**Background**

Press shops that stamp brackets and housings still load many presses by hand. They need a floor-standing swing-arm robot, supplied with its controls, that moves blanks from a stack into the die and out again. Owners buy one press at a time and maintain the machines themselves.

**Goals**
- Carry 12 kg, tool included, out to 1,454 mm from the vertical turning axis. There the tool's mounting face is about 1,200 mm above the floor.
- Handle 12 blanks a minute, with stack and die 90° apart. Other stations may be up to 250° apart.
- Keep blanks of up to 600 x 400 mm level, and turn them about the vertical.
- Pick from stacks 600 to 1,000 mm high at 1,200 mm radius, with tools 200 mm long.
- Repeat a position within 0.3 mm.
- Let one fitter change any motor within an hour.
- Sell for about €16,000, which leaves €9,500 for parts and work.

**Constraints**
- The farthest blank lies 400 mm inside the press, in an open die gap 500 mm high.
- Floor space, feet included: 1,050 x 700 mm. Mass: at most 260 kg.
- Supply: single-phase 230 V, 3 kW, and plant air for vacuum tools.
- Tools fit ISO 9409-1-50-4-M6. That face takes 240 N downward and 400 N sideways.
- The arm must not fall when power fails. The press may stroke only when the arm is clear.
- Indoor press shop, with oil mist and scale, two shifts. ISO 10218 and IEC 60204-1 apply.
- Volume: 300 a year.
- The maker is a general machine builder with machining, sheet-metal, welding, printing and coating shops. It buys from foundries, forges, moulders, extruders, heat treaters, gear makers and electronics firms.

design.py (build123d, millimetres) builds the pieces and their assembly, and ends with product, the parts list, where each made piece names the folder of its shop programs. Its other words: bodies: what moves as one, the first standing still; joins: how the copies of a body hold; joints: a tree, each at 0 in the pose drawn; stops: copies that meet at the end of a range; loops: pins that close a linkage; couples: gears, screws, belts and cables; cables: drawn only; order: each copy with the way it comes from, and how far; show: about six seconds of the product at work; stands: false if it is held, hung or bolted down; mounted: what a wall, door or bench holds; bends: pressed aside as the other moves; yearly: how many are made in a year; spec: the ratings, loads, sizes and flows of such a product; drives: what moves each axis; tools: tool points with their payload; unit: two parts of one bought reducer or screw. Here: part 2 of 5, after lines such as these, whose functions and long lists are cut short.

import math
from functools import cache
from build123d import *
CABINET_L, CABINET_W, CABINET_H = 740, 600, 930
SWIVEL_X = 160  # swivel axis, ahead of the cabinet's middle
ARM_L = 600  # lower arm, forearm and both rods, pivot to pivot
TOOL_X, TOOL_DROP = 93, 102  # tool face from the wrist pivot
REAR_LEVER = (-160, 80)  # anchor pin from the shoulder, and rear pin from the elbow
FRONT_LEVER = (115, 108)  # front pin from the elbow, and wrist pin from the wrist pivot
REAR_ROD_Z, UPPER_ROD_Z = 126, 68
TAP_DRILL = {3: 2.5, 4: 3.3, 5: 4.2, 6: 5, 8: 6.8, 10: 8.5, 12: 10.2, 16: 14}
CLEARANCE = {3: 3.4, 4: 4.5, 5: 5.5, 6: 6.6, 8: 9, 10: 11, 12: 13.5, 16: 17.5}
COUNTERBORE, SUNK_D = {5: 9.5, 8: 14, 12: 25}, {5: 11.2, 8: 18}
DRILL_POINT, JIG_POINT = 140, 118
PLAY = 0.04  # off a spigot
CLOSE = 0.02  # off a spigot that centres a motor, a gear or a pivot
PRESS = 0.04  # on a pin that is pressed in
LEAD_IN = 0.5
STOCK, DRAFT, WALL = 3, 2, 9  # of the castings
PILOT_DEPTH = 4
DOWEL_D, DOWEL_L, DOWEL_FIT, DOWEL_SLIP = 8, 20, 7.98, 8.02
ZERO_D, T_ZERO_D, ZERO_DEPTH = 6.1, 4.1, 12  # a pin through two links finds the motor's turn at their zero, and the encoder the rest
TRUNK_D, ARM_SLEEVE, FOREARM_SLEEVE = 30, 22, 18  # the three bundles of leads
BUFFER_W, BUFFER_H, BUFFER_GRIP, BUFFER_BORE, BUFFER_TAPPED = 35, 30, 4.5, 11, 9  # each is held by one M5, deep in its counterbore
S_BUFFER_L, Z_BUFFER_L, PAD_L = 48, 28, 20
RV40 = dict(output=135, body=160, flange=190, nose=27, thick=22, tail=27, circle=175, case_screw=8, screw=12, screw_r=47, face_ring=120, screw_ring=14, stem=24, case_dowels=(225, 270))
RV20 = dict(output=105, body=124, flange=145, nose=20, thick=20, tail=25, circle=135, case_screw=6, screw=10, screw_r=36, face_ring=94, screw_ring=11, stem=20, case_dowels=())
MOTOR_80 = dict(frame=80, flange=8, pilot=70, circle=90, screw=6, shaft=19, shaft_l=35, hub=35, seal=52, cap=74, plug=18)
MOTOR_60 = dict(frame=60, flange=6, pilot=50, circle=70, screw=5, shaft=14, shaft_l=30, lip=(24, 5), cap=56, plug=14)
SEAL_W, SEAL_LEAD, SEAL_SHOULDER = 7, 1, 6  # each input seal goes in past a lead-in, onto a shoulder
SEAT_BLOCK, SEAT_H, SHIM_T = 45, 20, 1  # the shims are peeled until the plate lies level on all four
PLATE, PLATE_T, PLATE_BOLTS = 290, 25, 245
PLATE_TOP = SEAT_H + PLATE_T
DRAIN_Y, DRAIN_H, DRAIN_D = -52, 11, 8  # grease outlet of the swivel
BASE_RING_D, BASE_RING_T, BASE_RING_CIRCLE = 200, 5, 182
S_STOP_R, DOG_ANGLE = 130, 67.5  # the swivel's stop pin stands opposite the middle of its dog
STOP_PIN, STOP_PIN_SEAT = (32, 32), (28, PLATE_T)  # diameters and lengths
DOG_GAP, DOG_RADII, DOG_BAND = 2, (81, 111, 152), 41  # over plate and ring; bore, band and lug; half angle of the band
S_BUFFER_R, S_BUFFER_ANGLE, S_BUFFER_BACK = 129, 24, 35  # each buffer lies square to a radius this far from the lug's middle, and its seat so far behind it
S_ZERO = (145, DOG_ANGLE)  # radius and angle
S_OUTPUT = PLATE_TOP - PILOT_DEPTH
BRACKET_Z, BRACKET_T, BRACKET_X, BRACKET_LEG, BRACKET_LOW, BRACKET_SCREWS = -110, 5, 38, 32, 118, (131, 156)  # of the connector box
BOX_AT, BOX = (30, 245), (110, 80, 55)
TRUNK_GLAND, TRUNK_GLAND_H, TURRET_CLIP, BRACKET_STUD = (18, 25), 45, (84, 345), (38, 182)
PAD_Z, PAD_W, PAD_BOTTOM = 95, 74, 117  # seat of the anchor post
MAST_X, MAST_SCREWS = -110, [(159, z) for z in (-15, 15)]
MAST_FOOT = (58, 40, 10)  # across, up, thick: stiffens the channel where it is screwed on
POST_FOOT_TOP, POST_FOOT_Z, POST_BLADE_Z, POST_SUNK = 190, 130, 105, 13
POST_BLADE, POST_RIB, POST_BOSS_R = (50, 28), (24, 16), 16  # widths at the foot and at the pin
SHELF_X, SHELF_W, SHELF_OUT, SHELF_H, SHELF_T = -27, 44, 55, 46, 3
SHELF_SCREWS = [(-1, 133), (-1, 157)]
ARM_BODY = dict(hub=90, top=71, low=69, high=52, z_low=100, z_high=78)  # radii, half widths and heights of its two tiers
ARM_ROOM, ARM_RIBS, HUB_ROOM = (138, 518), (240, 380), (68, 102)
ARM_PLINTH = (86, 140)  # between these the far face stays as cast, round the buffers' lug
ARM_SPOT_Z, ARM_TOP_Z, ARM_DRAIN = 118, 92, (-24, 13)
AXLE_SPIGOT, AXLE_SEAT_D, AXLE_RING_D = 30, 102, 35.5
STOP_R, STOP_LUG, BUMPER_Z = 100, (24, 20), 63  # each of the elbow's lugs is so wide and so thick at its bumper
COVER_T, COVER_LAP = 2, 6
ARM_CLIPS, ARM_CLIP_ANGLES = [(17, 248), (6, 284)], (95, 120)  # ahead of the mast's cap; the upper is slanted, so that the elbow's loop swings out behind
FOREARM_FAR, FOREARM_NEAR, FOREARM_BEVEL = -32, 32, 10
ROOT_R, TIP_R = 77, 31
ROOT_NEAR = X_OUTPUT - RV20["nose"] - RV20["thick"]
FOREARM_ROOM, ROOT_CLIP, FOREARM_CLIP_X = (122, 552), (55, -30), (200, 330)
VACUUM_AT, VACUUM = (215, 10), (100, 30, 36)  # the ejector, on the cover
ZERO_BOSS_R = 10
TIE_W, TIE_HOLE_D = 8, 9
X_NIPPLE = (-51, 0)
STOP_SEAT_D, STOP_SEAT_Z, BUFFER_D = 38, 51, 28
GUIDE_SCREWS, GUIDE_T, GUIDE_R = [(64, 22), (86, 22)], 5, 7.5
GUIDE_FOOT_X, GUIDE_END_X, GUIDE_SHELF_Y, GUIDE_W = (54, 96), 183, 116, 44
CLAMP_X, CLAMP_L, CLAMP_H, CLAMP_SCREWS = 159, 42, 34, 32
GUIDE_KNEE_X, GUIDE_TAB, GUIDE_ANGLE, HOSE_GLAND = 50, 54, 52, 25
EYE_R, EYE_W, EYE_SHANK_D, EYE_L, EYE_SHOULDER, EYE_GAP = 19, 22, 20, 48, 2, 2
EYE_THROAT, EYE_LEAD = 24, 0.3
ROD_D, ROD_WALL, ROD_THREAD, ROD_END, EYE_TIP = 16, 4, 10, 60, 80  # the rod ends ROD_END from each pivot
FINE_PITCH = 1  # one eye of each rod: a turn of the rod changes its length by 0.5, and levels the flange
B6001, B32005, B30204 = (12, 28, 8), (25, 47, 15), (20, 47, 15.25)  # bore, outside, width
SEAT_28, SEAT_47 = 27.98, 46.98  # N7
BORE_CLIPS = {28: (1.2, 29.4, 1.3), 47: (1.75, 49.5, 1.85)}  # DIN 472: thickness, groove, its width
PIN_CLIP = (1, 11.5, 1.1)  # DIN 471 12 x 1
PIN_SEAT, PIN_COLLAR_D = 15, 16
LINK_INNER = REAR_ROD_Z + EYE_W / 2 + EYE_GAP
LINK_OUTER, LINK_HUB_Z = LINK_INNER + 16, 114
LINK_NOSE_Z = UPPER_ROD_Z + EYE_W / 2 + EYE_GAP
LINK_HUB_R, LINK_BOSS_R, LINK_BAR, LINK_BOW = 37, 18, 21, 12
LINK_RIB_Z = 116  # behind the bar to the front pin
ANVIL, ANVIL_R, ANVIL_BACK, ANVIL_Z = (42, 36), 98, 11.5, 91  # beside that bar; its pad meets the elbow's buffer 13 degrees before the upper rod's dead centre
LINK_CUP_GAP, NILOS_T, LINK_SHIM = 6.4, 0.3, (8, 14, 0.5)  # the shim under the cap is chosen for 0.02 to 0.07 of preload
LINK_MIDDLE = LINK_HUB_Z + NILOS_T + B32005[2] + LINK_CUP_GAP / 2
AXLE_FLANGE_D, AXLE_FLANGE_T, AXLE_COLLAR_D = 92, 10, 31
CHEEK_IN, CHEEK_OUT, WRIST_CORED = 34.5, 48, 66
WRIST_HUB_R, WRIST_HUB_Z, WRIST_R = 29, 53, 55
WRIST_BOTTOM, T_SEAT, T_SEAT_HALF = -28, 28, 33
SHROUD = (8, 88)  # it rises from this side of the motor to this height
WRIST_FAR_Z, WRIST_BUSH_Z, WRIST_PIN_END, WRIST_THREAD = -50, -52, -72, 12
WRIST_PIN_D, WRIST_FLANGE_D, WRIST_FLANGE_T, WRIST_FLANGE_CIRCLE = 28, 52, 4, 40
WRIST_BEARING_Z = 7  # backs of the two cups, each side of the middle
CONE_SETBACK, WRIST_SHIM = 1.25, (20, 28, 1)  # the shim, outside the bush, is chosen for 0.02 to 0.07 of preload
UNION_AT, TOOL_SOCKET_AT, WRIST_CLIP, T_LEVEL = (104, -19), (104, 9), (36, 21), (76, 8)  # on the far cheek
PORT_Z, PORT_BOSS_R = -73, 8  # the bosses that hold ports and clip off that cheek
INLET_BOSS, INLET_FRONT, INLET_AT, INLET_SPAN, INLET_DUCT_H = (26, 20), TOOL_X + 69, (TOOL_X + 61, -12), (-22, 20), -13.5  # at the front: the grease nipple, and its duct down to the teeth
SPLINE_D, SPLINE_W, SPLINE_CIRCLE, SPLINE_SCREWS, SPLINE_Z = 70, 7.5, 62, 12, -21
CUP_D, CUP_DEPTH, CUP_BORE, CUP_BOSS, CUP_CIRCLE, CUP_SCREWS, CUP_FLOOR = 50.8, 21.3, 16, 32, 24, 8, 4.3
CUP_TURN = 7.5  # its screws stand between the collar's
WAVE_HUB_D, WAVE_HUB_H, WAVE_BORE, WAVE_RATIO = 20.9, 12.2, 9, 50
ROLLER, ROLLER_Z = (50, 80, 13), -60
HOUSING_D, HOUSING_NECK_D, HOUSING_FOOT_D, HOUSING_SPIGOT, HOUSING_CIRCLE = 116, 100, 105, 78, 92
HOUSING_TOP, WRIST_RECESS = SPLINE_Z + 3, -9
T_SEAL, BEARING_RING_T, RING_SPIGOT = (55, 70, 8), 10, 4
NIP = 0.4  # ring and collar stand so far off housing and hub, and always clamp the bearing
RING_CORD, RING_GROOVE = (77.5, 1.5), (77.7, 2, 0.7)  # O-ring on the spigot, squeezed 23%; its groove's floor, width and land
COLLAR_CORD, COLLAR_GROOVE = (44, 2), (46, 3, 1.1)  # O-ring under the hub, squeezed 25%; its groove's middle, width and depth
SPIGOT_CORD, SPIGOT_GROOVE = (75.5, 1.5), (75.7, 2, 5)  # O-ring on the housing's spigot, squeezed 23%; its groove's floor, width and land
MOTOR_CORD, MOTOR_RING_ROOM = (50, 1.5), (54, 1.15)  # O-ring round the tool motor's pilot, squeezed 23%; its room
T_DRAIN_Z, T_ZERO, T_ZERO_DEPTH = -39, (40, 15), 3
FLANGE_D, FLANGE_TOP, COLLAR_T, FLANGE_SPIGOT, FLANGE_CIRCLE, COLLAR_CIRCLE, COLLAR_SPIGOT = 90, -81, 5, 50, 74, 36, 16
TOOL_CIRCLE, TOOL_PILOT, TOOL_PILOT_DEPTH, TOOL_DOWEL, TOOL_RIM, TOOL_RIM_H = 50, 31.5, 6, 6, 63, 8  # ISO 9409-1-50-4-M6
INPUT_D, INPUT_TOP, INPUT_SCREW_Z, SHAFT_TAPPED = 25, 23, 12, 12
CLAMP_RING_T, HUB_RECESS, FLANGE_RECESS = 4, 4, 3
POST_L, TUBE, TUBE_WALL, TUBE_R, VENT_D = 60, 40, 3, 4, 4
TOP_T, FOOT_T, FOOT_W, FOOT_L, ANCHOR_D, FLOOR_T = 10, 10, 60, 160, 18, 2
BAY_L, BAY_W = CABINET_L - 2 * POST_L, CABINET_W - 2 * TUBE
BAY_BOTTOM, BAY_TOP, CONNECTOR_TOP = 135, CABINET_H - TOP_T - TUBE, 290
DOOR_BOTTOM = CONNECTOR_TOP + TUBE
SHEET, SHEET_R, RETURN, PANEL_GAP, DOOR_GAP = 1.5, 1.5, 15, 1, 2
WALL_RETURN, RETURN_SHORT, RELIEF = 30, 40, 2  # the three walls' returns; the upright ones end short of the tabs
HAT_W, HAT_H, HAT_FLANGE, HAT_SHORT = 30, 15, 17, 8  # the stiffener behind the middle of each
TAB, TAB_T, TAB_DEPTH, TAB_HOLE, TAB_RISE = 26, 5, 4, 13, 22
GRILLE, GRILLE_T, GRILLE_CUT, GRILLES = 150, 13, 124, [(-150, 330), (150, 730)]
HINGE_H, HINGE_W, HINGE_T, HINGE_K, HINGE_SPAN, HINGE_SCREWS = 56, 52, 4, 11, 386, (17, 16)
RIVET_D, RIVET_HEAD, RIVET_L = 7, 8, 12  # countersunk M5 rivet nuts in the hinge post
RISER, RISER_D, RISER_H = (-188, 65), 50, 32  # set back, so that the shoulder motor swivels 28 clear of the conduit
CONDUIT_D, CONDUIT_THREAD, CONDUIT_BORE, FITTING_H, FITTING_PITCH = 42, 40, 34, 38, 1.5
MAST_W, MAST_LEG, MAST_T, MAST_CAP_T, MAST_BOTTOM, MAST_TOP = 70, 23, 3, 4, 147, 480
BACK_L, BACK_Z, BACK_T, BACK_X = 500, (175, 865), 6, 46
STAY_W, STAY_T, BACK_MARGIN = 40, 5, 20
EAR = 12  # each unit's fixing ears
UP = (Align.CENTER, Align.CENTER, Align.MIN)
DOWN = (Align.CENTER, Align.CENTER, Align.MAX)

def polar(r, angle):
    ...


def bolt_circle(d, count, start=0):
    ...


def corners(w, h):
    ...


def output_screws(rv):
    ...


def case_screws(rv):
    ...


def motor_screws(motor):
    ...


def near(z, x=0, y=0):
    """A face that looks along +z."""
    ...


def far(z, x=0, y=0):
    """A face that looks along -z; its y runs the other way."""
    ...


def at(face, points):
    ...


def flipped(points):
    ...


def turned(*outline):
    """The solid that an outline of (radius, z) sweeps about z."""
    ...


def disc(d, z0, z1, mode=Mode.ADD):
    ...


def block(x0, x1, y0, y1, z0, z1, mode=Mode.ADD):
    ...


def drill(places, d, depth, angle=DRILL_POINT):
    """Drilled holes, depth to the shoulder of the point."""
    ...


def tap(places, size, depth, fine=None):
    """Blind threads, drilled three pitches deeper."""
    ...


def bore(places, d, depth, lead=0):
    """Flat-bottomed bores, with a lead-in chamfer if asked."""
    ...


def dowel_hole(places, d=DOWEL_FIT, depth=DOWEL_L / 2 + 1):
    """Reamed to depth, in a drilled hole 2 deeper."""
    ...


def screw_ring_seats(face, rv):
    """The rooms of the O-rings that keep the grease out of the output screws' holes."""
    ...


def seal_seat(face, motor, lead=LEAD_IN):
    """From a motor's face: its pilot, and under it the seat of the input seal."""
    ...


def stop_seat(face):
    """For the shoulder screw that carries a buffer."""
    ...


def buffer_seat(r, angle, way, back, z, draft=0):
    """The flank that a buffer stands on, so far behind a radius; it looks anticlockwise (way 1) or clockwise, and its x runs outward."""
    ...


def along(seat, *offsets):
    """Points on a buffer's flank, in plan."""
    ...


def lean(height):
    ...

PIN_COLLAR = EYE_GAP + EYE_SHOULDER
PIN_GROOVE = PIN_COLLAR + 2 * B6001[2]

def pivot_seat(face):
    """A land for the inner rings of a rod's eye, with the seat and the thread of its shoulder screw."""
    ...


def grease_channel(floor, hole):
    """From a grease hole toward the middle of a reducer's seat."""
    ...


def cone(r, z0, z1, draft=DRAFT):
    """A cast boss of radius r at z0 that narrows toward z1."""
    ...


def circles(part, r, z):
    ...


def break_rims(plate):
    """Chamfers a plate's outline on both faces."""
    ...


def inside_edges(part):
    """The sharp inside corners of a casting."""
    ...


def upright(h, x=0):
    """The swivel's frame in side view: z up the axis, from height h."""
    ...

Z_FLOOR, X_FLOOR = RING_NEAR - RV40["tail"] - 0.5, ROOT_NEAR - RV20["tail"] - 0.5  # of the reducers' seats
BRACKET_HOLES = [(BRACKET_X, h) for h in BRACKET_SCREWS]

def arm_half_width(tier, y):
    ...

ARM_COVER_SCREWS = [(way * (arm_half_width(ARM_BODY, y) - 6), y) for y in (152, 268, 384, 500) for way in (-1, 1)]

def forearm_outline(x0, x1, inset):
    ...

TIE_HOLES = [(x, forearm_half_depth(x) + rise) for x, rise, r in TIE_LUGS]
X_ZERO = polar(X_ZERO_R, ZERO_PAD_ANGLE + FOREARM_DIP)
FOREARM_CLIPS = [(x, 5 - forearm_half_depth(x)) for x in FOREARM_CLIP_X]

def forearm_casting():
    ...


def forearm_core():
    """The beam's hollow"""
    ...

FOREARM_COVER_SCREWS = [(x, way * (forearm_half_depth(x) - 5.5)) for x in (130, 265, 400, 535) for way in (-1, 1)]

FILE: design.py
def make_forearm():
    with BuildPart() as forearm:
        add(forearm_casting())
        add(forearm_core(), mode=Mode.SUBTRACT)
        split(bisect_by=Plane.XY.offset(FOREARM_FAR))
        # elbow reducer on the near side, its motor on the far side
        bore([near(ROOT_NEAR + 20)], 2 * ROOT_R, 20)
        bore([near(ROOT_NEAR)], RV20["body"], ROOT_NEAR - X_FLOOR, 1)
        tap(at(near(ROOT_NEAR), case_screws(RV20)), RV20["case_screw"], 17)
        seal_seat(far(FOREARM_FAR), MOTOR_80)
        bore([far(FOREARM_FAR)], MOTOR_80["seal"] - 2 * SEAL_SHOULDER, 40)
        tap(at(far(FOREARM_FAR), motor_screws(MOTOR_80)), MOTOR_80["screw"], 14)
        bore([far(FOREARM_FAR, *X_NIPPLE)], TAP_DRILL[6], 40)
        bore([far(FOREARM_FAR, *X_NIPPLE)], 6, 9)
        add(grease_channel(near(X_FLOOR), X_NIPPLE), mode=Mode.SUBTRACT)
        bore([near(FOREARM_NEAR, *X_ZERO)], 2 * ZERO_BOSS_R + 2, FOREARM_NEAR - ROOT_NEAR)
        drill([near(ROOT_NEAR, *X_ZERO)], ZERO_D, ZERO_DEPTH)
        # wrist bearings, each against a circlip
        bore([near(FOREARM_NEAR + 3, ARM_L, 0)], 2 * TIP_R + 2, 3)
        bore([near(FOREARM_NEAR, ARM_L, 0), far(FOREARM_FAR, ARM_L, 0)], SEAT_47, FOREARM_NEAR + 1, 1)
        thick, groove, wide = BORE_CLIPS[B30204[1]]
        bore([near(WRIST_BEARING_Z - thick + wide, ARM_L, 0), far(thick - wide - WRIST_BEARING_Z, ARM_L, 0)], groove, wide)
        bore([near(STOP_SEAT_Z + 5, STOP_R, 0)], STOP_SEAT_D, 5)
        stop_seat(near(STOP_SEAT_Z, STOP_R, 0))
        bore([far(FOREARM_FAR, *TIE_HOLES[1])], TIE_HOLE_D, TIE_W)
        tap(at(far(FOREARM_FAR), flipped(FOREARM_COVER_SCREWS)), 4, 10)
        tap(at(far(FOREARM_FAR), flipped([*GUIDE_SCREWS, ROOT_CLIP, *FOREARM_CLIPS])), 5, 13)
    return forearm.part


# ================================================================ elbow link
FRONT_ANGLE = math.degrees(math.atan2(FRONT_LEVER[1], FRONT_LEVER[0]))
LINK_PAD_SEAT = buffer_seat(ANVIL_R, FRONT_ANGLE, -1, ANVIL_BACK, ANVIL_Z, DRAFT)


@cache
def elbow_link_casting():
    back = Plane.XY.offset(LINK_OUTER + STOCK)
    z0, rear, front = back.origin.Z, Vector(*REAR_LEVER), Vector(*FRONT_LEVER)
    with BuildPart() as casting:
        with BuildSketch(back.rotated((0, 0, FRONT_ANGLE))) as rib:  # the rib behind the front bar, with the anvil at its side
            SlotCenterPoint((front.length / 2, 0), (front.length, 0), LINK_BAR)
            with Locations((ANVIL_R, 0)):
                RectangleRounded(*ANVIL, 4, align=(Align.CENTER, Align.MIN))
            fillet([v for v in rib.vertices() if abs(v.Y - LINK_BAR / 2) < 0.01 and 0 < v.X < front.length - 1], 3)
        extrude(amount=ANVIL_Z - BUFFER_H / 2 - z0, taper=DRAFT)
        with BuildSketch(Plane.YZ.rotated((0, 0, FRONT_ANGLE))) as step:  # room for the pad
            tip = ANVIL_Z - BUFFER_H
            Polygon((-LINK_BAR, tip), (ANVIL_BACK + lean(BUFFER_H), tip), (ANVIL_BACK - lean(LINK_RIB_Z - ANVIL_Z), LINK_RIB_Z), (-LINK_BAR, LINK_RIB_Z), align=None)
            fillet(step.vertices().group_by(Axis.Y)[-1].sort_by(Axis.X)[-1], 3)
        extrude(amount=2 * front.length, both=True, mode=Mode.SUBTRACT)
        with BuildSketch(back) as frame:
            SlotCenterPoint((rear + front) / 2, front, LINK_BAR)
            SlotCenterPoint(front / 2, front, LINK_BAR)
            bow = rear / 2 + rear.normalized().rotate(Axis.Z, -90) * LINK_BOW
            SlotArc(Edge.make_three_point_arc((0, -10), bow, rear), LINK_BAR + 3)
            Circle(LINK_HUB_R - 3)
            fillet([v for v in frame.faces()[0].inner_wires()[0].vertices() if Vector(v).length > LINK_HUB_R], 7)
        extrude(amount=LINK_INNER + 1 - z0, taper=DRAFT)
        add(cone(LINK_HUB_R + 1, z0, LINK_HUB_Z - 2))
        for place, z in ((REAR_LEVER, LINK_INNER), (FRONT_LEVER, LINK_NOSE_Z)):
            with Locations(place):
                add(cone(LINK_BOSS_R, z0, z - 2))
        fillet(inside_edges(casting.part), 2)
    return casting.part


def make_elbow_link():
    with BuildPart() as link:
        add(elbow_link_casting())
        split(bisect_by=Plane.XY.offset(LINK_OUTER), keep=Keep.BOTTOM)
        bore([far(LINK_HUB_Z - 5)], 2 * LINK_HUB_R + 4, 5)
        bore([far(LINK_HUB_Z), near(LINK_OUTER)], SEAT_47, 30, LEAD_IN)
        thick, groove, wide = BORE_CLIPS[B32005[1]]
        bore([side * near(LINK_CUP_GAP / 2 - thick + wide) for side in (near(LINK_MIDDLE), far(LINK_MIDDLE))], groove, wide)
        for place, z in ((REAR_LEVER, LINK_INNER), (FRONT_LEVER, LINK_NOSE_Z)):
            bore([far(z - 5, *place)], 2 * LINK_BOSS_R + 4, 5)
        bore([far(LINK_INNER, *REAR_LEVER)], B6001[0], 20, LEAD_IN)
        dowel_hole([far(LINK_NOSE_Z, *FRONT_LEVER)], B6001[0], PIN_SEAT + 1)
        bore([far(LINK_NOSE_Z, *FRONT_LEVER)], B6001[0], 1, LEAD_IN)
        tap([LINK_PAD_SEAT], 5, BUFFER_TAPPED)
    return link.part


# ================================================================ wrist body
WRIST_BOSS_Z = UPPER_ROD_Z - EYE_W / 2 - EYE_GAP
WRIST_UNDERSIDE = upright(WRIST_BOTTOM, TOOL_X) * Rot(180, 0, 0)
T_NIPPLE_SEAT = Pos(0, 0, INLET_AT[1]) * upright(INLET_SPAN[1], INLET_AT[0])
T_DUCT_SEAT = Pos(INLET_FRONT, INLET_DUCT_H, INLET_AT[1]) * Rot(0, 90, 0)


@cache
def wrist_casting():
    low, high, apex, front = WRIST_BOTTOM - STOCK - 1, T_SEAT + STOCK, Vector(*FRONT_LEVER), TOOL_X + WRIST_R + 1
    with BuildPart() as casting:
        with BuildSketch(Plane.XY.offset(CHEEK_IN)):  # the near cheek rises to the rod's pin
            Polygon((0, low), (front, low), (front, high), (apex.X + 12, apex.Y), (apex.X - 8, apex.Y + 4), (-8, 12), align=None)
        extrude(amount=CHEEK_OUT - CHEEK_IN, taper=DRAFT)
        with BuildSketch(Plane.XY.offset(-CHEEK_IN)):
            Polygon((0, low), (front, low), (front, high), (TOOL_X - WRIST_R, high), (0, WRIST_HUB_R - 4), align=None)
        extrude(amount=CHEEK_IN - CHEEK_OUT, taper=DRAFT)
        block(0, front, low, high, -CHEEK_IN, CHEEK_IN)
        with BuildSketch(Plane.YZ.offset(TOOL_X + CHEEK_IN)):  # the near cheek wraps round the motor
            Polygon((high, SHROUD[0]), (SHROUD[1], CHEEK_IN), (SHROUD[1], CHEEK_OUT), (high, CHEEK_OUT), align=None)
        extrude(amount=WRIST_R)
        with BuildSketch(Plane.XZ) as plan:
            with Locations((TOOL_X, 0)):
                Circle(WRIST_R)
            with Locations((TOOL_X, CHEEK_IN)):
                Rectangle(2 * TOOL_X, 20, align=(Align.MAX, Align.MIN))
            with Locations((TOOL_X, -CHEEK_IN)):
                Rectangle(2 * TOOL_X, 20, align=(Align.MAX, Align.MAX))
            fillet([v for v in plan.vertices() if abs(abs(v.Y) - CHEEK_IN) < 0.01 and v.X > 0], 3)
        extrude(amount=2 * apex.Y, both=True, mode=Mode.INTERSECT)
        with BuildSketch(Plane.XY.offset(CHEEK_IN)):
            SlotCenterPoint((apex + Vector(-2, 14)) / 2, apex, 22)
        extrude(amount=WRIST_HUB_Z - 1 - CHEEK_IN, taper=DRAFT)
        fillet(casting.edges().group_by(Axis.Z)[-1], 3)
        add(cone(WRIST_HUB_R + 0.5, CHEEK_IN, WRIST_HUB_Z + 2))
        with Locations(FRONT_LEVER):
            add(cone(POST_BOSS_R + 1, CHEEK_IN, WRIST_BOSS_Z + PIN_COLLAR + 2))
        add(cone(WRIST_HUB_R + 0.5, -CHEEK_IN, WRIST_FAR_Z - 2))
        with BuildSketch(Plane.XY.offset(2 - CHEEK_OUT)):  # bosses of the ports and the clip
            SlotCenterPoint((Vector(UNION_AT) + Vector(TOOL_SOCKET_AT)) / 2, UNION_AT, 2 * PORT_BOSS_R)
            with Locations(WRIST_CLIP):
                Circle(PORT_BOSS_R)
        extrude(amount=PORT_Z - 4 + CHEEK_OUT, taper=DRAFT)
        with Locations(upright(0, TOOL_X)):  # cored for the tool drive
            disc(WRIST_CORED, low, WRIST_RECESS - STOCK, Mode.SUBTRACT)
            disc(MOTOR_60["pilot"] - 2 * STOCK, low, high, Mode.SUBTRACT)
        fillet([e for e in inside_edges(casting.part) if abs(e.center().Z) > CHEEK_OUT - 0.1 or e.center().Z < -CHEEK_IN or e.is_closed], 2)
        fillet([e for e in inside_edges(casting.part) if e.geom_type == GeomType.LINE and e.length > 10], 3)
        with BuildSketch(T_NIPPLE_SEAT):  # boss of the grease inlet
            with Locations((INLET_FRONT - INLET_AT[0], 0)):
                RectangleRounded(*INLET_BOSS, 4, align=(Align.MAX, Align.CENTER))
        extrude(amount=INLET_SPAN[0] - INLET_SPAN[1])
        fillet([e for e in inside_edges(casting.part) if e.center().X > INLET_FRONT - INLET_BOSS[0]], 2)
    return casting.part


def make_wrist_body():
    seat = upright(T_SEAT, TOOL_X)
    with BuildPart() as wrist:
        add(wrist_casting())
        block(-40, 160, WRIST_BOTTOM - 10, WRIST_BOTTOM, -70, 70, Mode.SUBTRACT)
        with BuildSketch(Plane.XZ.offset(-T_SEAT)):
            with Locations((TOOL_X + T_SEAT_HALF, T_SEAT_HALF)):
                RectangleRounded(2 * TOOL_X, 2 * WRIST_R, 9, align=(Align.MAX, Align.MAX))
        extrude(amount=-10, mode=Mode.SUBTRACT)
        bore([WRIST_UNDERSIDE], HOUSING_SPIGOT, WRIST_RECESS - WRIST_BOTTOM, 1)
        bore([seat], MOTOR_60["pilot"], T_SEAT - WRIST_BOTTOM)
        bore([seat], *MOTOR_RING_ROOM)
        tap(at(WRIST_UNDERSIDE, bolt_circle(HOUSING_CIRCLE, 6)), 5, 15)
        tap(at(seat, motor_screws(MOTOR_60)), MOTOR_60["screw"], 12)
        bore([near(WRIST_HUB_Z + 5), far(WRIST_FAR_Z - 5)], 2 * WRIST_HUB_R + 4, 5)
        bore([near(WRIST_HUB_Z), far(WRIST_FAR_Z)], WRIST_PIN_D, WRIST_HUB_Z, LEAD_IN)
        tap(at(near(WRIST_HUB_Z), bolt_circle(WRIST_FLANGE_CIRCLE, 4, 45)), 5, 11)
        pivot_seat(near(WRIST_BOSS_Z, *FRONT_LEVER))
        block(0, 2 * TOOL_X, -WRIST_R, WRIST_R, PORT_Z - 5, PORT_Z, Mode.SUBTRACT)
        tap(at(far(PORT_Z), flipped([UNION_AT, TOOL_SOCKET_AT])), 4, 10)
        tap([far(PORT_Z, *WRIST_CLIP)], 5, 13)
        # grease goes in at the teeth; what is too much leaves by the level hole, well under the motor's seal
        drill([T_NIPPLE_SEAT], TAP_DRILL[6], INLET_SPAN[1] - INLET_DUCT_H - 1, JIG_POINT)
        bore([T_DUCT_SEAT], TAP_DRILL[6], 35)
        bore([far(-CHEEK_OUT, *T_LEVEL)], TAP_DRILL[6], 36)
        bore([T_NIPPLE_SEAT, far(-CHEEK_OUT, *T_LEVEL)], 6, 8)
        bore([T_DUCT_SEAT], 6, 7)
    return wrist.part


# ================================================================ mounting plate
DRAIN_SEAT = Pos(0, -PLATE / 2, DRAIN_H) * Rot(90, 0, 0)
BASE_RING_SCREWS = bolt_circle(BASE_RING_CIRCLE, 4, 45)
S_STOP = polar(S_STOP_R, DOG_ANGLE + 180)
DOG_HOLES = [p for p in case_screws(RV40) if Vector(p).get_angle(Vector(polar(1, DOG_ANGLE))) < DOG_BAND]
DOG_DOWELS = [polar(RV40["circle"] / 2, angle + 180) for angle in RV40["case_dowels"]]
S_FLANGE, DOG_LOW = S_OUTPUT + RV40["nose"], PLATE_TOP + DOG_GAP
DOG_SEAT, DOG_GRIP = S_FLANGE - DOG_LOW, 8  # its step under the reducer's flange, and what the screws' heads bear on
S_BUFFER_SEATS = [buffer_seat(S_BUFFER_R, DOG_ANGLE + way * S_BUFFER_ANGLE, way, S_BUFFER_BACK, BUFFER_H / 2) for way in (-1, 1)]


def mounting_plate_outline():
    with BuildSketch() as blank:
        RectangleRounded(PLATE, PLATE, 4)
    return blank.sketch


def make_mounting_plate():
    floor = PLATE_T - PILOT_DEPTH
    with BuildPart() as plate:
        extrude(mounting_plate_outline(), amount=PLATE_T)
        break_rims(plate)
        bore([near(PLATE_T)], RV40["output"], PILOT_DEPTH, LEAD_IN)
        bore(at(near(PLATE_T), corners(PLATE_BOLTS, PLATE_BOLTS) + output_screws(RV40)), CLEARANCE[12], PLATE_T)
        bore([near(PLATE_T, *S_STOP)], STOP_PIN_SEAT[0], PLATE_T, LEAD_IN)
        drill([near(PLATE_T, *polar(*S_ZERO))], ZERO_D, ZERO_DEPTH)
        screw_ring_seats(near(floor), RV40)
        dowel_hole([near(floor, 0, RV40["screw_r"])])
        tap(at(near(PLATE_T), BASE_RING_SCREWS), 5, 13)
        drill([near(floor, 0, DRAIN_Y)], DRAIN_D, floor - DRAIN_H)
        drill([DRAIN_SEAT], TAP_DRILL[12], PLATE / 2 + DRAIN_Y + DRAIN_D / 2, JIG_POINT)
        bore([DRAIN_SEAT], 12, 16)
        add(grease_channel(near(floor), (0, DRAIN_Y)), mode=Mode.SUBTRACT)
    return plate.part


def make_base_ring():
    with BuildPart() as ring:
        disc(BASE_RING_D, 0, BASE_RING_T)
        Hole(RV40["body"] / 2 + 1)
        with Locations(*at(near(BASE_RING_T), BASE_RING_SCREWS)):
            CounterSinkHole(CLEARANCE[5] / 2, SUNK_D[5] / 2, counter_sink_angle=90)
    return ring.part


def dog_outline():
    inner, band, lug = DOG_RADII
    flanks = [[polar(band, DOG_ANGLE + way * S_BUFFER_ANGLE), *along(seat, band - S_BUFFER_R, BUFFER_W / 2 + 3)] for way, seat in zip((-1, 1), S_BUFFER_SEATS)]
    with BuildSketch() as blank:
        with BuildLine():
            rim = CenterArc((0, 0), band, DOG_ANGLE - DOG_BAND, 2 * DOG_BAND)
            Polyline(rim @ 0, (0, 0), rim @ 1)
        make_face()
        Polygon((0, 0), *flanks[0], polar(lug, DOG_ANGLE), *flanks[1][::-1], align=None)
        Circle(inner, mode=Mode.SUBTRACT)
        fillet([v for v in blank.vertices() if Vector(v).get_angle(Vector(polar(1, DOG_ANGLE))) > DOG_BAND - 1 or Vector(v).length > S_BUFFER_R], 3)
    return blank.sketch


def make_swivel_dog():
    """Turns with the turret, on two dowels and four of the reducer's case screws, and carries a buffer on each side of its lug."""
    with BuildPart() as dog:
        extrude(dog_outline(), amount=BUFFER_H)
        disc(BASE_RING_D + 2 * DOG_GAP, 0, BASE_RING_T, Mode.SUBTRACT)
        disc(RV40["flange"] + 2, DOG_SEAT, BUFFER_H, Mode.SUBTRACT)
        bore(at(near(DOG_SEAT), DOG_HOLES), CLEARANCE[RV40["case_screw"]], DOG_SEAT)
        with BuildSketch():  # the heads' recesses run out at the bore
            for hole in DOG_HOLES:
                SlotCenterPoint(Vector(hole) * 0.9, hole, COUNTERBORE[RV40["case_screw"]])
        extrude(amount=DOG_SEAT - DOG_GRIP, mode=Mode.SUBTRACT)
        bore(at(near(DOG_SEAT), DOG_DOWELS), DOWEL_FIT, DOG_SEAT)
        bore([near(BUFFER_H, *polar(*S_ZERO))], ZERO_D, BUFFER_H)
        tap(S_BUFFER_SEATS, 5, BUFFER_TAPPED)
    return dog.part


def make_stop_pin():
    """Pressed through the mounting plate, down to its shoulder."""
    (d, high), (seat, deep) = STOP_PIN, STOP_PIN_SEAT
    with BuildPart() as pin:
        disc(seat + PRESS, -deep, 0)
        disc(d, 0, high)
        ends = pin.edges().filter_by(GeomType.CIRCLE).group_by(Axis.Z)
        chamfer(ends[0] + ends[-1], 1)
    return pin.part


def buffer_block(length):
    """z from its seat to the face that is struck."""
    with BuildPart() as buffer:
        Box(BUFFER_W, BUFFER_H, length, align=UP)
        bore([near(length)], BUFFER_BORE, length - BUFFER_GRIP)
        Hole(CLEARANCE[5] / 2)
    return buffer.part


def make_swivel_buffer():
    return buffer_block(S_BUFFER_L)


def make_shoulder_buffer():
    return buffer_block(Z_BUFFER_L)


def make_buffer_pad():
    """Behind the shoulder's lug, and on the elbow link's anvil"""
    return buffer_block(PAD_L)


# ================================================================ pivots and rods
CAP_Z, CAP_SPIGOT = 2 * LINK_MIDDLE - LINK_HUB_Z, 1
AXLE_END = CAP_Z - CAP_SPIGOT - LINK_SHIM[2]


def make_elbow_axle():
    top = ARM_TOP_Z + AXLE_FLANGE_T
    with BuildPart() as axle:
        disc(AXLE_SPIGOT - PLAY, ARM_TOP_Z - 5, ARM_TOP_Z)
        disc(AXLE_FLANGE_D, ARM_TOP_Z, top)
        disc(AXLE_COLLAR_D, top, LINK_HUB_Z)
        disc(B32005[0] - 0.01, LINK_HUB_Z, AXLE_END)
        ends = axle.edges().filter_by(GeomType.CIRCLE).group_by(Axis.Z)
        chamfer(ends[0] + ends[-1] + circles(axle, AXLE_FLANGE_D / 2, top), 0.8)
        bore(at(near(top), output_screws(RV20)), CLEARANCE[10], AXLE_FLANGE_T)
        bore([near(AXLE_END)], TAP_DRILL[8], 70)  # grease outlet, shut by the cap's screw
        bore([near(AXLE_END)], 8, 17)
    return axle.part


AXLE_CAP_T = 6


def make_axle_cap():
    """Its screw draws it onto the shim, and so the cones toward each other."""
    with BuildPart() as cap:
        disc(B32005[0] - PLAY, -CAP_SPIGOT, 0)
        disc(AXLE_COLLAR_D, 0, 1)
        disc(B32005[1] - 1, 1, AXLE_CAP_T)
        chamfer(cap.edges().filter_by(GeomType.CIRCLE).sort_by(Axis.Z)[-1], 1)
        with Locations((0, 0, AXLE_CAP_T)):
            CounterSinkHole(CLEARANCE[8] / 2, SUNK_D[8] / 2, counter_sink_angle=90)
    return cap.part


def make_rod_pin():
    with BuildPart() as pin:
        disc(B6001[0] + PRESS, -PIN_SEAT, 0)
        disc(PIN_COLLAR_D, 0, PIN_COLLAR)
        disc(B6001[0] - 0.01, PIN_COLLAR, PIN_GROOVE)
        disc(PIN_CLIP[1], PIN_GROOVE, PIN_GROOVE + PIN_CLIP[2])
        disc(B6001[0] - 0.01, PIN_GROOVE + PIN_CLIP[2], PIN_GROOVE + 3.5)
        ends = pin.edges().filter_by(GeomType.CIRCLE).group_by(Axis.Z)
        chamfer(ends[0] + ends[-1], LEAD_IN)
    return pin.part


EYE_RELIEF = (7.6, 3)


def rod_eye_blank():
    """As turned, along x."""
    neck = math.sqrt(EYE_R**2 - (EYE_SHANK_D / 2) ** 2)
    with BuildPart() as blank:
        with BuildSketch():
            with BuildLine():
                r, end = EYE_SHANK_D / 2, EYE_L + EYE_RELIEF[1]
                ThreePointArc((-EYE_R, 0), (0, EYE_R), (neck, r))
                Polyline((neck, r), (EYE_L - 1.5, r), (EYE_L, r - 1.5), (EYE_L, EYE_RELIEF[0] / 2), (end, EYE_RELIEF[0] / 2), (end, ROD_THREAD / 2),
                         (EYE_TIP - 1, ROD_THREAD / 2), (EYE_TIP, ROD_THREAD / 2 - 1), (EYE_TIP, 0), (-EYE_R, 0))
            make_face()
        revolve(axis=Axis.X)
    return blank.part


def make_rod_eye():
    _, groove, wide = BORE_CLIPS[B6001[1]]
    seat = EYE_SHOULDER - EYE_W / 2
    with BuildPart() as eye:
        add(rod_eye_blank())
        block(-EYE_R - 1, EYE_TIP, -EYE_R - 1, EYE_R + 1, -EYE_W / 2, EYE_W / 2, Mode.INTERSECT)
        bore([near(EYE_W / 2)], SEAT_28, EYE_W - EYE_SHOULDER, EYE_LEAD)
        Hole(EYE_THROAT / 2)
        bore([near(seat + 2 * B6001[2] + wide)], groove, wide)
    return eye.part


def make_fine_rod_eye():
    """The same eye, threaded to FINE_PITCH."""
    return make_rod_eye()


ROD_L = ARM_L - 2 * ROD_END
ROD_TAPPED = EYE_TIP - ROD_END + 5


def make_rod():
    with BuildPart() as rod:
        disc(ROD_D, 0, ROD_L)
        Hole(ROD_D / 2 - ROD_WALL)
        tap([far(0)], ROD_THREAD, ROD_TAPPED)
        tap([near(ROD_L)], ROD_THREAD, ROD_TAPPED, FINE_PITCH)
    return rod.part


WRIST_CONE_Z = WRIST_BEARING_Z + B30204[2]
WRIST_RELIEF, WRIST_STEP, WASHER_T = (9.4, 3), WRIST_BUSH_Z - WRIST_SHIM[2], 2.5


def make_wrist_pin():
    """The nut clamps its washer on the pin's shoulder; the washer bears on the far cone through shim and bush."""
    step, top = WRIST_STEP, WRIST_HUB_Z + WRIST_FLANGE_T
    with BuildPart() as pin:
        disc(WRIST_FLANGE_D, WRIST_HUB_Z, top)
        disc(WRIST_PIN_D - CLOSE, WRIST_CONE_Z, WRIST_HUB_Z)
        disc(B30204[0] - 0.01, step, WRIST_CONE_Z)
        disc(WRIST_RELIEF[0], step - WRIST_RELIEF[1], step)
        disc(WRIST_THREAD, WRIST_PIN_END, step - WRIST_RELIEF[1])
        chamfer(circles(pin, WRIST_THREAD / 2, WRIST_PIN_END), 1.5)
        chamfer(circles(pin, (B30204[0] - 0.01) / 2, step), LEAD_IN)
        chamfer(circles(pin, (WRIST_PIN_D - CLOSE) / 2, WRIST_CONE_Z) + circles(pin, WRIST_FLANGE_D / 2, top), 0.8)
        bore(at(near(top), bolt_circle(WRIST_FLANGE_CIRCLE, 4, 45)), CLEARANCE[5], WRIST_FLANGE_T)
    return pin.part


def make_wrist_bush():
    """Carries the pin in the far cheek, and slides there, so that the shim alone sets the bearings"""
    with BuildPart() as bush:
        disc(WRIST_PIN_D - CLOSE, WRIST_BUSH_Z, -WRIST_CONE_Z)
        chamfer(bush.edges().filter_by(GeomType.CIRCLE), 0.8)
        bore([near(-WRIST_CONE_Z)], B30204[0] + CLOSE, -WRIST_BUSH_Z, LEAD_IN)
    return bush.part


# ================================================================ tool drive, z up the tool axis
CUP_Z = SPLINE_Z - CUP_DEPTH
ROLLER_TOP = ROLLER_Z + ROLLER[2]
HUB_LOW, HOUSING_BOTTOM = ROLLER_Z + NIP, ROLLER_Z - RING_SPIGOT + NIP
CUP_HOLES = bolt_circle(CUP_CIRCLE, CUP_SCREWS, CUP_TURN)

T_DRAIN_SEAT = Pos(0, HOUSING_D / 2, T_DRAIN_Z) * Rot(-90, 0, 0)
COLLAR_SEAT, FLANGE_SEAT = FLANGE_TOP + 9, FLANGE_TOP - 7  # where their screws' heads bear


def make_tool_housing():
    with BuildPart() as housing:
        with BuildSketch(Plane.XZ):
            with BuildLine():
                spigot, neck, r = (HOUSING_SPIGOT - CLOSE) / 2, HOUSING_NECK_D / 2, HOUSING_D / 2
                Polyline((0, HOUSING_TOP), (spigot - LEAD_IN, HOUSING_TOP), (spigot, HOUSING_TOP - LEAD_IN), (spigot, WRIST_BOTTOM), (neck, WRIST_BOTTOM), (neck, WRIST_BOTTOM - 3),
                         (r - 3, WRIST_BOTTOM - 3), (r, WRIST_BOTTOM - 6), (r, WRIST_BOTTOM - 15), (HOUSING_FOOT_D / 2, ROLLER_Z + 7), (HOUSING_FOOT_D / 2, HOUSING_BOTTOM), (0, HOUSING_BOTTOM), close=True)
            make_face()
        revolve(axis=Axis.Z)
        floor, wide, land = SPIGOT_GROOVE
        add(ring(floor, HOUSING_SPIGOT, HOUSING_TOP - land - wide, HOUSING_TOP - land), mode=Mode.SUBTRACT)
        bore([near(HOUSING_TOP)], SPLINE_D, HOUSING_TOP - SPLINE_Z, LEAD_IN)
        Hole(CUP_D / 2 + 1.1)
        bore([far(ROLLER_Z)], ROLLER[1] - 12, ROLLER[2] + 6)
        bore([far(HOUSING_BOTTOM)], ROLLER[1], ROLLER_TOP - HOUSING_BOTTOM, LEAD_IN)
        tap(at(near(SPLINE_Z), bolt_circle(SPLINE_CIRCLE, SPLINE_SCREWS)), 3, 10)
        bore(at(far(HOUSING_BOTTOM), bolt_circle(HOUSING_CIRCLE, 6)), CLEARANCE[5], 40)
        bore([T_DRAIN_SEAT], TAP_DRILL[6], 35)  # grease outlet
        bore([T_DRAIN_SEAT], 6, 9)
    return housing.part


def make_bearing_ring():
    """Of steel, since it stands off the housing and carries its screws' whole load to the bearing; they are tightened to 6 N m."""
    floor, wide, land = RING_GROOVE
    with BuildPart() as ring:
        disc(HOUSING_FOOT_D, -BEARING_RING_T, -RING_SPIGOT)
        disc(ROLLER[1] - PLAY, -RING_SPIGOT, 0)
        chamfer(circles(ring, HOUSING_FOOT_D / 2, -BEARING_RING_T), 1)
        chamfer(circles(ring, (ROLLER[1] - PLAY) / 2, 0), 0.3)
        add(turned((floor / 2, -land), (ROLLER[1] / 2, -land), (ROLLER[1] / 2, -land - wide), (floor / 2, -land - wide)), mode=Mode.SUBTRACT)
        bore([far(-BEARING_RING_T)], T_SEAL[1], BEARING_RING_T, LEAD_IN)
        bore(at(near(0), bolt_circle(HOUSING_CIRCLE, 6)), CLEARANCE[5], BEARING_RING_T)
        drill([far(-BEARING_RING_T, *polar(*T_ZERO))], T_ZERO_D, T_ZERO_DEPTH)
    return ring.part


def make_output_hub():
    with BuildPart() as hub:
        disc(CUP_BORE - PLAY, CUP_Z, CUP_Z + 3)
        disc(CUP_BOSS, CUP_Z - 1.2, CUP_Z)
        disc(ROLLER[0] + 8, ROLLER_TOP, CUP_Z - 1.2)
        disc(ROLLER[0] - 0.01, HUB_LOW, ROLLER_TOP)
        ends = hub.edges().filter_by(GeomType.CIRCLE).group_by(Axis.Z)
        chamfer(ends[0] + ends[-1], LEAD_IN)
        bore([far(HUB_LOW)], COLLAR_SPIGOT, HUB_RECESS, LEAD_IN)
        tap(at(near(CUP_Z), CUP_HOLES), 5, 9)
        tap(at(far(HUB_LOW), bolt_circle(COLLAR_CIRCLE, 6)), 5, 9.5)
    return hub.part


def make_clamp_ring():
    """Spreads the screws' load on the flexspline"""
    with BuildPart() as ring:
        with BuildSketch():
            Circle(CUP_BOSS / 2)
            Circle(CUP_BORE / 2, mode=Mode.SUBTRACT)
            with Locations(*CUP_HOLES):
                Circle(CLEARANCE[5] / 2, mode=Mode.SUBTRACT)
        extrude(amount=CLAMP_RING_T)
    return ring.part


def make_output_collar():
    middle, wide, deep = COLLAR_GROOVE
    with BuildPart() as collar:
        disc(COLLAR_SPIGOT - PLAY, ROLLER_Z, ROLLER_Z + 3)
        disc(T_SEAL[0], FLANGE_TOP + COLLAR_T, ROLLER_Z)
        disc(FLANGE_D, FLANGE_TOP, FLANGE_TOP + COLLAR_T)
        chamfer(circles(collar, (COLLAR_SPIGOT - PLAY) / 2, ROLLER_Z + 3) + circles(collar, T_SEAL[0] / 2, ROLLER_Z) + circles(collar, FLANGE_D / 2, FLANGE_TOP + COLLAR_T), LEAD_IN)
        bore([far(FLANGE_TOP)], FLANGE_SPIGOT, FLANGE_RECESS, LEAD_IN)
        bore(at(far(FLANGE_TOP), bolt_circle(COLLAR_CIRCLE, 6)), CLEARANCE[5], 30)
        bore(at(far(FLANGE_TOP), bolt_circle(COLLAR_CIRCLE, 6)), COUNTERBORE[5], COLLAR_SEAT - FLANGE_TOP)
        bore(at(far(FLANGE_TOP), bolt_circle(FLANGE_CIRCLE, 6, 30)), 5, COLLAR_T)
        bore([far(FLANGE_TOP, *polar(*T_ZERO))], T_ZERO_D, COLLAR_T)
        add(ring(middle - wide, middle + wide, ROLLER_Z - deep, ROLLER_Z), mode=Mode.SUBTRACT)
    return collar.part


def make_tool_flange():
    face = far(-TOOL_DROP)
    with BuildPart() as flange:
        disc(FLANGE_SPIGOT - 2 * PLAY, FLANGE_TOP, FLANGE_TOP + 2.5)
        disc(FLANGE_D, TOOL_RIM_H - TOOL_DROP, FLANGE_TOP)
        disc(TOOL_RIM, -TOOL_DROP, TOOL_RIM_H - TOOL_DROP)  # the screws' heads are sunk behind this rim
        chamfer(circles(flange, FLANGE_D / 2, TOOL_RIM_H - TOOL_DROP), 2)
        chamfer(circles(flange, TOOL_RIM / 2, -TOOL_DROP), LEAD_IN)
        chamfer(circles(flange, FLANGE_SPIGOT / 2 - PLAY, FLANGE_TOP + 2.5), LEAD_IN)
        bore([face], TOOL_PILOT, TOOL_PILOT_DEPTH, LEAD_IN)
        tap(at(face, bolt_circle(TOOL_CIRCLE, 4, 45)), 6, 12)
        dowel_hole([face * Pos(TOOL_CIRCLE / 2, 0)], TOOL_DOWEL, 8)
        bore(at(face, bolt_circle(FLANGE_CIRCLE, 6, 30)), CLEARANCE[5], 25)
        bore(at(face, bolt_circle(FLANGE_CIRCLE, 6, 30)), COUNTERBORE[5], FLANGE_SEAT + TOOL_DROP)
        bore([far(-TOOL_DROP, *polar(*T_ZERO))], T_ZERO_D, FLANGE_TOP + TOOL_DROP)
    return flange.part


INPUT_SHOULDER, INPUT_FLOOR = SPLINE_Z + WAVE_HUB_H, T_SEAT - MOTOR_60["shaft_l"]
INPUT_SCREWS = [Rot(0, 0, a) * Pos(INPUT_D / 2, 0, INPUT_SCREW_Z) * Rot(0, 90, 0) for a in (0, 90)]


def make_input_shaft():
    """Joins the tool motor to the wave generator; one screw draws both against the end of the motor's shaft"""
    with BuildPart() as shaft:
        disc(INPUT_D, INPUT_SHOULDER, INPUT_TOP)
        disc(WAVE_BORE - 0.01, SPLINE_Z + 0.2, INPUT_SHOULDER)
        ends = shaft.edges().filter_by(GeomType.CIRCLE).group_by(Axis.Z)
        chamfer(ends[0] + ends[-1], LEAD_IN)
        bore([near(INPUT_TOP)], MOTOR_60["shaft"], INPUT_TOP - INPUT_FLOOR, LEAD_IN)
        Hole(CLEARANCE[4] / 2)
        bore(INPUT_SCREWS, 4, 7)
    return shaft.part


# ================================================================ sheet-metal pieces of the arm
def strip(plane, points, thick, radius):
    """The section of a bent sheet, from the corners of its middle line."""
    with BuildSketch(plane) as section:
        with BuildLine():
            FilletPolyline(*points, radius=radius + thick / 2)
        trace(line_width=thick)
    return section.sketch


def cover(outline, screws, clips):
    with BuildPart() as sheet:
        with BuildSketch() as blank:
            Polygon(*outline, align=None)
            fillet(blank.vertices(), 10)
            with Locations(*screws):
                Circle(CLEARANCE[4] / 2, mode=Mode.SUBTRACT)
            with Locations(*clips):
                Circle(CLEARANCE[5] / 2, mode=Mode.SUBTRACT)
        extrude(amount=COVER_T)
    return sheet.part


def make_arm_cover():
    y0, y1 = ARM_PLINTH[1] + 2, ARM_ROOM[1] + 3
    a, b = arm_half_width(ARM_BODY, y0) - 0.5, arm_half_width(ARM_BODY, y1) - 0.5
    return cover([(-a, y0), (a, y0), (b, y1), (-b, y1)], ARM_COVER_SCREWS, ARM_CLIPS)


def make_forearm_cover():
    return cover(forearm_outline(FOREARM_ROOM[0] - COVER_LAP, FOREARM_ROOM[1] + COVER_LAP, 0.5), FOREARM_COVER_SCREWS + ears(VACUUM_AT, VACUUM), FOREARM_CLIPS)


def make_box_bracket():
    """Stands on the turret's far side, and carries the connector box and the first clip of the arm's leads"""
    (x, h), (wide, high, _) = BOX_AT, BOX
    with BuildPart() as bracket:
        with BuildSketch() as blank:
            with Locations(BOX_AT):
                Rectangle(wide + 2 * EAR, high + EAR)
            with Locations((BRACKET_X, BRACKET_LOW)):
                Rectangle(BRACKET_LEG, h - BRACKET_LOW, align=(Align.CENTER, Align.MIN))
            with Locations((x + wide / 2 + EAR, h)):
                Rectangle(2 * ARM_SLEEVE, TURRET_CLIP[1] + EAR - h, align=(Align.MAX, Align.MIN))
            fillet(blank.vertices(), 6)
        extrude(amount=BRACKET_T)
        for places, d in ((BRACKET_HOLES, CLEARANCE[8]), (ears(BOX_AT, BOX), 4), ([TURRET_CLIP], 5)):
            bore(at(near(BRACKET_T), places), d, BRACKET_T)
    return bracket.part


GUIDE_Z = FOREARM_FAR - GUIDE_T  # the guide's far edge
GUIDE_HOLES = [(CLAMP_X + way * CLAMP_SCREWS / 2, GUIDE_Z + GUIDE_W / 2 + 4) for way in (-1, 1)]
GUIDE_LOW = GUIDE_SCREWS[0][1] - 12
GUIDE_ARM_Y = GUIDE_SHELF_Y + CLAMP_H
GUIDE_GLAND = Pos(GUIDE_KNEE_X, GUIDE_ARM_Y + GUIDE_T / 2, GUIDE_HOLES[0][1]) * Rot(0, 0, GUIDE_ANGLE) * Pos(22 - GUIDE_TAB, GUIDE_T / 2) * Rot(-90, 0, 0)


def make_guide_foot():
    """Stands on the forearm's far face, and carries a shelf over the forearm."""
    mid_z, mid_y = GUIDE_Z + GUIDE_T / 2, GUIDE_SHELF_Y - GUIDE_T / 2
    with BuildPart() as foot:
        extrude(strip(Plane.YZ.offset(GUIDE_FOOT_X[0]), [(GUIDE_LOW, mid_z), (mid_y, mid_z), (mid_y, GUIDE_Z + GUIDE_W)], GUIDE_T, GUIDE_R), amount=GUIDE_END_X - GUIDE_FOOT_X[0], dir=(1, 0, 0))
        block(GUIDE_FOOT_X[1], GUIDE_END_X, GUIDE_LOW, GUIDE_SHELF_Y - 6 * GUIDE_T, GUIDE_Z, FOREARM_FAR, Mode.SUBTRACT)
        bore(at(near(FOREARM_FAR), GUIDE_SCREWS), CLEARANCE[5], GUIDE_T)
        bore(at(upright(GUIDE_SHELF_Y), flipped(GUIDE_HOLES)), CLEARANCE[5], GUIDE_T)
    return foot.part


def make_guide_arm():
    y, reach = GUIDE_ARM_Y + GUIDE_T / 2, polar(GUIDE_TAB, GUIDE_ANGLE)
    with BuildPart() as arm:
        extrude(strip(Plane.XY.offset(GUIDE_HOLES[0][1]), [(GUIDE_END_X, y), (GUIDE_KNEE_X, y), (GUIDE_KNEE_X - reach[0], y - reach[1])], GUIDE_T, GUIDE_R), amount=GUIDE_W / 2, both=True)
        bore(at(upright(GUIDE_ARM_Y + GUIDE_T), flipped(GUIDE_HOLES)), CLEARANCE[5], GUIDE_T)
        bore([GUIDE_GLAND], HOSE_GLAND + 0.5, GUIDE_T)
    return arm.part


def make_hose_shelf():
    """On the anchor post's foot, with a three-cornered cheek."""
    t, x1, top = SHELF_T, SHELF_X + SHELF_W, PAD_BOTTOM + SHELF_H + 4
    mid, out = POST_FOOT_Z + t / 2, POST_FOOT_Z + SHELF_OUT
    with BuildPart() as shelf:
        extrude(strip(Plane.YZ.offset(SHELF_X), [(top, mid), (PAD_BOTTOM - t / 2, mid), (PAD_BOTTOM - t / 2, out)], t, t), amount=SHELF_W - 3 * t, dir=(1, 0, 0))
        extrude(strip(Plane.XZ.offset(-PAD_BOTTOM - 2 * t), [(SHELF_X, mid), (x1 - t / 2, mid), (x1 - t / 2, out)], t, t), amount=top - PAD_BOTTOM - 2 * t, dir=(0, 1, 0))
        with BuildSketch(Plane.YZ.offset(x1 - t)):
            Polygon((top, POST_FOOT_Z + 12), (top, out), (PAD_BOTTOM + t + 6, out), align=None)
        extrude(amount=t, dir=(1, 0, 0), mode=Mode.SUBTRACT)
        bore(at(near(POST_FOOT_Z + t), SHELF_SCREWS), CLEARANCE[5], t)
    return shelf.part


def make_mast():
    """A channel, upright along z, open toward the swivel axis."""
    x, y = MAST_X - MAST_T / 2, (MAST_W - MAST_T) / 2
    tip = MAST_X - MAST_T + MAST_LEG
    with BuildPart() as mast:
        extrude(strip(Plane.XY.offset(MAST_BOTTOM), [(tip, -y), (x, -y), (x, y), (tip, y)], MAST_T, MAST_T), amount=MAST_TOP - MAST_BOTTOM, dir=(0, 0, 1))
        bore([Pos(MAST_X, side, h) * Rot(0, 90, 0) for h, side in MAST_SCREWS], CLEARANCE[8], MAST_T)
    return mast.part


def make_mast_foot():
    """Lies on the lug's seat; y is the height."""
    wide, high, thick = MAST_FOOT
    with BuildPart() as foot:
        block(-wide / 2, wide / 2, MAST_BOTTOM, MAST_BOTTOM + high, 0, thick)
        bore([near(thick, side, h) for h, side in MAST_SCREWS], CLEARANCE[8], thick)
    return foot.part


def make_mast_cap():
    with BuildPart() as cap:
        with BuildSketch():
            Circle(MAST_W / 2)
            Rectangle(MAST_T - MAST_X, MAST_W, align=(Align.MAX, Align.CENTER))
            Circle(CONDUIT_THREAD / 2 + 0.25, mode=Mode.SUBTRACT)
        extrude(amount=MAST_CAP_T)
    return cap.part


# ================================================================ cabinet frame
POST_HEIGHT = CABINET_H - TOP_T - FOOT_T
DOOR_W, DOOR_H, DOOR_Z = BAY_W - 2 * DOOR_GAP, BAY_TOP - DOOR_BOTTOM - 2 * DOOR_GAP, (BAY_TOP + DOOR_BOTTOM) / 2
HINGE_HOLES = [(HINGE_SCREWS[0], (a * HINGE_SPAN + b * 2 * HINGE_SCREWS[1]) / 2) for a in (-1, 1) for b in (-1, 1)]  # from the pin and the door's middle
VENT_Z = 400


def tube(wide, long):
    with BuildPart() as length:
        with BuildSketch():
            RectangleRounded(wide, TUBE, TUBE_R)
            RectangleRounded(wide - 2 * TUBE_WALL, TUBE - 2 * TUBE_WALL, TUBE_R - TUBE_WALL, mode=Mode.SUBTRACT)
        extrude(amount=long)
        bore([Pos(0, -TUBE / 2, VENT_Z) * Rot(90, 0, 0)], VENT_D, TUBE_WALL)
    return length.part


def make_post():
    return tube(POST_L, POST_HEIGHT)


def make_hinge_post():
    with BuildPart() as post:
        add(tube(POST_L, POST_HEIGHT))
        bore([Pos(POST_L / 2, y - TUBE / 2, DOOR_Z - FOOT_T + z) * Rot(0, 90, 0) for y, z in HINGE_HOLES], RIVET_D, TUBE_WALL, (RIVET_HEAD - RIVET_D) / 2)
    return post.part


def make_side_rail():
    return tube(TUBE, BAY_L)


def make_end_rail():
    return tube(TUBE, BAY_W)


TOP_HOLES = [(SWIVEL_X + x, y) for x, y in corners(PLATE_BOLTS, PLATE_BOLTS)]  # under the seat blocks; they hold the plate on the router


def top_plate_outline():
    with BuildSketch() as blank:
        RectangleRounded(CABINET_L, CABINET_W, TUBE_R)
        with Locations(RISER):
            Circle(CONDUIT_THREAD / 2, mode=Mode.SUBTRACT)
    return blank.sketch


def make_top_plate():
    with BuildPart() as plate:
        extrude(top_plate_outline(), amount=TOP_T)
        break_rims(plate)
        bore(at(near(TOP_T), TOP_HOLES), CLEARANCE[6], TOP_T)
    return plate.part


FLOOR_L = CABINET_L - 2 * TUBE


def make_floor():
    with BuildPart() as floor:
        Box(FLOOR_L, BAY_W, FLOOR_T, align=UP)
    return floor.part


def make_foot():
    """Its origin is the anchor bolt."""
    with BuildPart() as foot:
        with BuildSketch():
            Circle(FOOT_W / 2)
            Rectangle(FOOT_L - FOOT_W / 2, FOOT_W, align=(Align.MAX, Align.CENTER))
            Circle(ANCHOR_D / 2, mode=Mode.SUBTRACT)
        extrude(amount=FOOT_T)
    return foot.part


def holed_square(side, thick, size):
    with BuildPart() as square:
        Box(side, side, thick, align=UP)
        Hole(size / 2)
    return square.part


def make_seat_block():
    return holed_square(SEAT_BLOCK, SEAT_H - SHIM_T, 12)


def make_tab():
    return holed_square(TAB, TAB_T, 5)


FLOOR_TOP = BAY_BOTTOM - TUBE_R
BACK_SCREW_H = (BACK_Z[0] + BACK_MARGIN, BACK_Z[1] - BACK_MARGIN)


def make_back_stay():
    """Stands between the floor and a bearer, behind the backplate; y is the height above the ground"""
    with BuildPart() as stay:
        block(-STAY_W / 2, STAY_W / 2, FLOOR_TOP, BAY_TOP, 0, STAY_T)
        bore([near(STAY_T, 0, h) for h in BACK_SCREW_H], 5, STAY_T)
    return stay.part


RISER_THREAD_L = 15


def make_riser():
    with BuildPart() as riser:
        disc(RISER_D, 0, RISER_H)
        chamfer(riser.edges().filter_by(GeomType.CIRCLE).sort_by(Axis.Z)[-1], 1)
        Hole(CONDUIT_THREAD / 2 + 0.5)
        add(turned((CONDUIT_THREAD / 2, RISER_H - RISER_THREAD_L), (RISER_D / 2 - 2, RISER_H - RISER_THREAD_L), (RISER_D / 2 - 2, RISER_H), (CONDUIT_THREAD / 2, RISER_H)))
    return riser.part


# ================================================================ panels: x across, y up, the outer face on z = 0
BAY_H, BAY_Z = BAY_TOP - BAY_BOTTOM, (BAY_TOP + BAY_BOTTOM) / 2
CONNECTOR_H, CONNECTOR_Z = CONNECTOR_TOP - BAY_BOTTOM, (CONNECTOR_TOP + BAY_BOTTOM) / 2


def tab_holes(wide, high):
    return corners(wide - 2 * TAB_HOLE, high - 2 * TAB_RISE)


def channel(plane, across, deep=RETURN):
    half, mid = (across - SHEET) / 2, -SHEET / 2
    return strip(plane, [(-half, -deep), (-half, mid), (half, mid), (half, -deep)], SHEET, SHEET_R)


def panel(wide, high, deep=RETURN):
    """Fills a bay of the frame; returned at top and bottom, screwed at its corners."""
    with BuildPart() as sheet:
        extrude(channel(Plane.YZ, high - 2 * PANEL_GAP, deep), amount=wide / 2 - PANEL_GAP, both=True)
        bore(at(near(0), tab_holes(wide, high)), 6, SHEET)
    return sheet.part


@cache
def wall_panel(wide):
    """A tall panel, returned on its upright edges too, between reliefs."""
    half, end, bend = wide / 2 - PANEL_GAP, BAY_H / 2 - RETURN_SHORT, SHEET + SHEET_R
    with BuildPart() as sheet:
        add(panel(wide, BAY_H, WALL_RETURN))
        with BuildSketch():
            with GridLocations(2 * half, 1, 2, 1):
                Rectangle(2 * bend, 2 * end)
            with GridLocations(2 * half, 2 * end + RELIEF, 2, 2):
                SlotOverall(2 * (bend + RELIEF), RELIEF)
        extrude(amount=-SHEET, mode=Mode.SUBTRACT)
        extrude(channel(Plane.XZ, 2 * half, WALL_RETURN), amount=end, both=True)
    return sheet.part


def make_stiffener():
    """A hat section, spot-welded behind the middle of a wall; z = 0 on its flanges"""
    web, tip, low, high = (HAT_W - SHEET) / 2, HAT_W / 2 + HAT_FLANGE, SHEET / 2, HAT_H - SHEET / 2
    with BuildPart() as hat:
        extrude(strip(Plane.XZ, [(-tip, low), (-web, low), (-web, high), (web, high), (web, low), (tip, low)], SHEET, SHEET_R), amount=BAY_H / 2 - HAT_SHORT, both=True)
    return hat.part


def make_far_panel():
    return wall_panel(BAY_L)


def make_side_panel():
    with BuildPart() as sheet:
        add(wall_panel(BAY_L))
        with Locations(*[(x, z - BAY_Z) for x, z in GRILLES]):
            Box(GRILLE_CUT, GRILLE_CUT, SHEET, align=DOWN, mode=Mode.SUBTRACT)
    return sheet.part
